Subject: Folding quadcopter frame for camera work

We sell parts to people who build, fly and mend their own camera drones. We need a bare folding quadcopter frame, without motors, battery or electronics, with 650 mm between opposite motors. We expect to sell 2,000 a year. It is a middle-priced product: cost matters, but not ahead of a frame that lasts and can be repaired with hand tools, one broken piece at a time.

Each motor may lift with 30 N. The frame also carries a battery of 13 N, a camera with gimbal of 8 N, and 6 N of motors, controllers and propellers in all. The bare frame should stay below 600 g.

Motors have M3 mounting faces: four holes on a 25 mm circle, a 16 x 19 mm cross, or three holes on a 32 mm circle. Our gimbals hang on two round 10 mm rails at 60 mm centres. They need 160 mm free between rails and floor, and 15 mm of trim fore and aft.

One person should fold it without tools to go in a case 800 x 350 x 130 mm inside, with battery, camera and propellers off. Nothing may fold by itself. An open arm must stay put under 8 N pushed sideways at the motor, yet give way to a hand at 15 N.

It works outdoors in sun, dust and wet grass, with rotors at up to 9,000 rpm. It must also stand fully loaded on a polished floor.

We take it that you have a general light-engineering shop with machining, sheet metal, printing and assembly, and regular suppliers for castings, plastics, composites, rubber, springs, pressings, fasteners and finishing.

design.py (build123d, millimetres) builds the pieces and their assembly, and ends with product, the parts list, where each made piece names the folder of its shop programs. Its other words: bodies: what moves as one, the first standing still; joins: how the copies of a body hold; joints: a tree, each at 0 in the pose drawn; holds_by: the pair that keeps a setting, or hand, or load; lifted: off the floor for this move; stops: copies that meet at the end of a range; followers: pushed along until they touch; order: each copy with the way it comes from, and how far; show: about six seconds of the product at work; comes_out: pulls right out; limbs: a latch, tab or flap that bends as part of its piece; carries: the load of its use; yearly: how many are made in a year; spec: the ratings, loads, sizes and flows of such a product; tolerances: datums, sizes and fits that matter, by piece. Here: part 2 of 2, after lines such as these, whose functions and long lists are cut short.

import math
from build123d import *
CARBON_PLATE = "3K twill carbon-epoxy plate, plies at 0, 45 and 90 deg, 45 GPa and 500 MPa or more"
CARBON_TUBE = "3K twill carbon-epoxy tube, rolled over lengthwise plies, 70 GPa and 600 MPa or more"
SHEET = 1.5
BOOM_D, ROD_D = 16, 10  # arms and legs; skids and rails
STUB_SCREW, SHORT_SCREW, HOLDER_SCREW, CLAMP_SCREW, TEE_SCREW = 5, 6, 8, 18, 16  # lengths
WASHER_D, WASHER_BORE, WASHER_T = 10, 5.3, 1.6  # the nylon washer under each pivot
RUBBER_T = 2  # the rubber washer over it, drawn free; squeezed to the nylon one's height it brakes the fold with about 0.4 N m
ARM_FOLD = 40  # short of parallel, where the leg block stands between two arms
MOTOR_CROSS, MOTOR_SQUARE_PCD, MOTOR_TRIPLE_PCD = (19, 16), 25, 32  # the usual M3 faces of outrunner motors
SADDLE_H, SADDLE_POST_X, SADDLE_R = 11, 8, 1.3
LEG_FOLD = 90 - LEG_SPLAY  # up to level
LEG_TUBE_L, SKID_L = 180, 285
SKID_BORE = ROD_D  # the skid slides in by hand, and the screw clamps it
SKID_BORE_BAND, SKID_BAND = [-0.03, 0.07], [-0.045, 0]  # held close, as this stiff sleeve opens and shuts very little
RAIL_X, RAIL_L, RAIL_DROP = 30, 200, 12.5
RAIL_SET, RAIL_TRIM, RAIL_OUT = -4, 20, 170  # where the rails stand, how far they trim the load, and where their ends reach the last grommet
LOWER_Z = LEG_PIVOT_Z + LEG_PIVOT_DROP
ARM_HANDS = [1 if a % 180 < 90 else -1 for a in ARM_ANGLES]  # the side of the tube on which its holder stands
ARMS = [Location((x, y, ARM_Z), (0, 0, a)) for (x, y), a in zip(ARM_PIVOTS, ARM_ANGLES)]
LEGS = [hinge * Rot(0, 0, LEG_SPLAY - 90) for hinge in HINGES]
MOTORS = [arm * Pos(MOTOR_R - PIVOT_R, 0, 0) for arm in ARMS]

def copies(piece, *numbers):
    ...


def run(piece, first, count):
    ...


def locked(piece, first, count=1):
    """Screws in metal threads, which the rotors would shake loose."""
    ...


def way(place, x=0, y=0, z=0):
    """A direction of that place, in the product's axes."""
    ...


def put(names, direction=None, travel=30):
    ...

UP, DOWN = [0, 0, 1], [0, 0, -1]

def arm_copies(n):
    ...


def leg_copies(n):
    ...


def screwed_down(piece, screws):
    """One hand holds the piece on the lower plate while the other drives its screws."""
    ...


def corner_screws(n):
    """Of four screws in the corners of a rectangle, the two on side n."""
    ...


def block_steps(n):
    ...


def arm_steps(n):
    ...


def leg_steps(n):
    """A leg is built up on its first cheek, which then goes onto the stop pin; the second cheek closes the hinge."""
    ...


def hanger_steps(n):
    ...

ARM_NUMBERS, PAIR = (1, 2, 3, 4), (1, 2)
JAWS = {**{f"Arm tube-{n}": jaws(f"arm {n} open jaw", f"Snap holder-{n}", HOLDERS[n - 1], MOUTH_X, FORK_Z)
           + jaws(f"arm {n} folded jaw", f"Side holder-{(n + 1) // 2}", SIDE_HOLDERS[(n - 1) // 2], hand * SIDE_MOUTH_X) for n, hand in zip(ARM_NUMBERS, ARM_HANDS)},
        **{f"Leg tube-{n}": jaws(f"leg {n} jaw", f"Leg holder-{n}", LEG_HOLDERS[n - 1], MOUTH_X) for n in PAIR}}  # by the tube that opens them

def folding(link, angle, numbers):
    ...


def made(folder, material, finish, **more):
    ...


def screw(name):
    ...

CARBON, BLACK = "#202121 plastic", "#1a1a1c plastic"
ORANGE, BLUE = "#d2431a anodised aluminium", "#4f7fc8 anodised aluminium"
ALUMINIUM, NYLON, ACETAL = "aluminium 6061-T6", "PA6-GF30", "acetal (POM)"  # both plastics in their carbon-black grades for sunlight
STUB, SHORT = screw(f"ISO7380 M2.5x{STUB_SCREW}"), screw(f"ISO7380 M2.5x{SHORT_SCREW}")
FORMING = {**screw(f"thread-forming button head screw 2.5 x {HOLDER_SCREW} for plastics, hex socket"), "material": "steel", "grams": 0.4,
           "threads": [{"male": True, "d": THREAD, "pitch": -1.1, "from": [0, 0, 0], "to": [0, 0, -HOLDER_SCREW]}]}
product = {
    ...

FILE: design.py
    "pieces": {
        "Lower plate": made("lower_plate", CARBON_PLATE, CARBON),
        "Upper plate": made("upper_plate", CARBON_PLATE, CARBON),
        "Deck": made("deck", CARBON_PLATE, CARBON),
        "Motor plate": made("motor_plate", CARBON_PLATE, CARBON),
        "Leg cheek": made("leg_cheek", CARBON_PLATE, CARBON),
        "Arm tube": made("arm_tube", CARBON_TUBE, CARBON),
        "Leg tube": made("leg_tube", CARBON_TUBE, CARBON),
        "Skid": made("skid", CARBON_TUBE, CARBON),
        "Rail": made("rail", CARBON_TUBE, CARBON),
        "Pillar": made("pillar", ALUMINIUM, "black anodised aluminium"),
        "Deck standoff": made("deck_standoff", ALUMINIUM, ORANGE),
        "Pivot sleeve": made("pivot_sleeve", "brass C360", "brass"),
        "Cross post": made("cross_post", "brass C360", "brass"),
        "Stop pin": made("stop_pin", "aluminium 7075-T6", "#b8201a anodised aluminium"),
        "Leg block": made("leg_block", ALUMINIUM, "black anodised aluminium"),
        "Rail hanger": made("rail_hanger", ALUMINIUM, "black anodised aluminium"),
        "Orange clamp saddle": made("clamp_saddle", ALUMINIUM, ORANGE),
        "Blue clamp saddle": made("clamp_saddle", ALUMINIUM, BLUE),
        "Orange clamp cap": made("clamp_cap", ALUMINIUM, ORANGE),
        "Blue clamp cap": made("clamp_cap", ALUMINIUM, BLUE),
        "Fold socket": made("fold_socket", NYLON, BLACK),
        "Tee": made("tee", NYLON, BLACK),
        "Snap holder": made("snap_holder", ACETAL, BLACK),
        "Side holder": made("side_holder", ACETAL, BLACK),
        "Leg holder": made("leg_holder", ACETAL, BLACK),
        "Foot": made("foot", "rubber EPDM", "black rubber"),
        "Grommet": made("grommet", "silicone", "black rubber"),
        "Plate screw, thread lock": SHORT,
        "Hanger screw, thread lock": SHORT,
        "Deck screw, thread lock": SHORT,
        "Cheek screw, thread lock": SHORT,
        "Block screw, thread lock": screw(f"ISO4762 M2.5x{SHORT_SCREW}"),
        "Clamp screw, thread lock": screw(f"ISO4762 M2.5x{CLAMP_SCREW}"),  # 0.2 N m is enough, and spares the tube
        "Tee screw": screw(f"ISO4762 M2.5x{TEE_SCREW}"),  # 0.3 N m over the drag of its nut
        "Cross screw, thread lock": STUB,
        "Holder screw": FORMING,
        "Lug screw": FORMING,
        "Tee nut": screw("ISO10511 M2.5"),
        "Thrust washer": {"bought": f"nylon washer {WASHER_BORE} x {WASHER_D} x {WASHER_T}", "material": "PA6", "finish": BLACK, "grams": 0.1},
        "Friction washer": {"bought": f"rubber washer {WASHER_BORE} x {WASHER_D} x {RUBBER_T}, 70 Shore A", "material": "rubber EPDM", "finish": "black rubber", "grams": 0.13},
    },
    "bodies": {
        "frame": ["Lower plate-1"],
        **{f"arm {n}": arm_copies(n) for n in ARM_NUMBERS},
        **{f"leg {n}": leg_copies(n) for n in PAIR},
        **{f"rail {n}": [f"Rail-{n}"] for n in PAIR},
    },
    "joins": [
        *[[f"Tee-{n}", f"{piece}-{n}", "clamp"] for n in PAIR for piece in ("Leg tube", "Skid")],
        *[[foot, f"Skid-{n}", "press"] for n in PAIR for foot in run("Foot", 2 * n - 1, 2)],
        *[[f"Grommet-{n}", f"Rail hanger-{n}", "snap"] for n in range(1, 5)],
        *[[f"Stop pin-{n}", f"Leg block-{n}", "press"] for n in PAIR],
    ],
    "joints": [
        *[{"name": f"arm {n} fold", "type": "hinge", "on": "frame", "moves": f"arm {n}", "at": list(arm.position), "axis": [0, 0, -hand], "range": [0, ARM_FOLD],
           "holds_by": [f"arm {n} open jaw 1", f"Arm tube-{n}"]} for n, arm, hand in zip(ARM_NUMBERS, ARMS, ARM_HANDS)],
        *[{"name": f"leg {n} fold", "type": "hinge", "on": "frame", "moves": f"leg {n}", "at": list(leg.position), "axis": way(leg, z=1), "range": [0, LEG_FOLD],
           "holds_by": [f"leg {n} jaw 1", f"Leg tube-{n}"], "lifted": True} for n, leg in zip(PAIR, LEGS)],
        *[{"name": f"rail {n} trim", "type": "slide", "on": "frame", "moves": f"rail {n}", "at": [x, 0, LOWER_Z - RAIL_DROP], "axis": [0, 1, 0],
           "range": [-RAIL_OUT, RAIL_OUT], "comes_out": True, "holds_by": [f"Grommet-{n}", f"Rail-{n}"]} for n, x in zip(PAIR, (RAIL_X, -RAIL_X))],
    ],
    "limbs": sum(JAWS.values(), []),
    "followers": [{"joint": limb["name"], "between": [limb["name"], tube_copy], "toward": -1} for tube_copy, limbs in JAWS.items() for limb in limbs],
    "stops": [
        *[{"joint": f"arm {n} fold", "at": 0, "between": [f"Arm tube-{n}", f"Snap holder-{n}"]} for n in ARM_NUMBERS],
        *[{"joint": f"arm {n} fold", "at": ARM_FOLD, "between": [f"Arm tube-{n}", f"Side holder-{(n + 1) // 2}"]} for n in ARM_NUMBERS],
        *[{"joint": f"leg {n} fold", "at": 0, "between": [f"Leg tube-{n}", f"Leg holder-{n}"]} for n in PAIR],
        *[{"joint": f"leg {n} fold", "at": LEG_FOLD, "between": [f"Fold socket-{n + 4}", f"Stop pin-{n}"]} for n in PAIR],
    ],
    "order": [
        put(["Lower plate-1"]),
        *[step for n in range(1, 5) for step in hanger_steps(n)],
        *[step for n in range(1, 9) for step in screwed_down(f"Pillar-{n}", locked("Plate screw", n))],
        *[step for n in ARM_NUMBERS for step in screwed_down(f"Pivot sleeve-{n}", locked("Plate screw", n + 8))],
        *[step for n in ARM_NUMBERS for step in screwed_down(f"Snap holder-{n}", run("Holder screw", 2 * n + 3, 2))],
        *[step for n in PAIR for step in block_steps(n)],
        put(run("Thrust washer", 1, 4), UP),
        *[step for n in ARM_NUMBERS for step in arm_steps(n)],
        *[step for n in PAIR for step in screwed_down(f"Side holder-{n}", copies("Holder screw", *corner_screws(n)))],
        put(run("Friction washer", 1, 4), UP),
        {"group": "top", "steps": [put(["Upper plate-1"]), put(run("Deck standoff", 1, 4), UP), put(locked("Deck screw", 1, 4), DOWN)]},
        put(["@top"], UP),
        put(locked("Plate screw", 17, 12) + locked("Block screw", 1, 4) + run("Holder screw", 13, 12), UP),
        *[step for n in PAIR for step in leg_steps(n)],
        put(run("Rail", 1, 2), [0, -1, 0], RAIL_L),
        put(["Deck-1"], UP),
        put(locked("Deck screw", 5, 4), UP),
    ],
    "show": [
        folding("arm", ARM_FOLD, ARM_NUMBERS),
        folding("leg", LEG_FOLD, PAIR),
        folding("leg", 0, PAIR),
        folding("arm", 0, ARM_NUMBERS),
        {"move": {f"rail {n} trim": RAIL_TRIM for n in PAIR}, "seconds": 0.6},
        {"move": {f"rail {n} trim": 0 for n in PAIR}, "seconds": 0.6},
    ],
    "carries": [{"on": run("Rail", 1, 2), "newtons": 8},  # camera with gimbal
                {"on": ["Deck-1"], "newtons": 13},  # the largest battery
                {"on": run("Motor plate", 1, 4), "newtons": 6}],  # motors, controllers and propellers
    "tolerances": {"Tee": {"features": [{"at": [0, 0, -SKID_BORE / 2], "size": SKID_BORE_BAND}]},
                   "Skid": {"features": [{"at": [SKID_L / 2, 0, ROD_D / 2], "size": SKID_BAND}]},
                   "together": [["Fold socket", "Arm tube"], ["Fold socket", "Leg tube"]]},
    "spec": {"grams": 560, "mates": [["Motor plate-1", f"PCD {MOTOR_SQUARE_PCD}"]],
             "loads": [{"on": "Motor plate-1", "newtons": 30, "way": UP, "at": list((MOTORS[0] * Pos(0, 0, SADDLE_H + SHEET)).position)}]},  # thrust on a locked arm
}
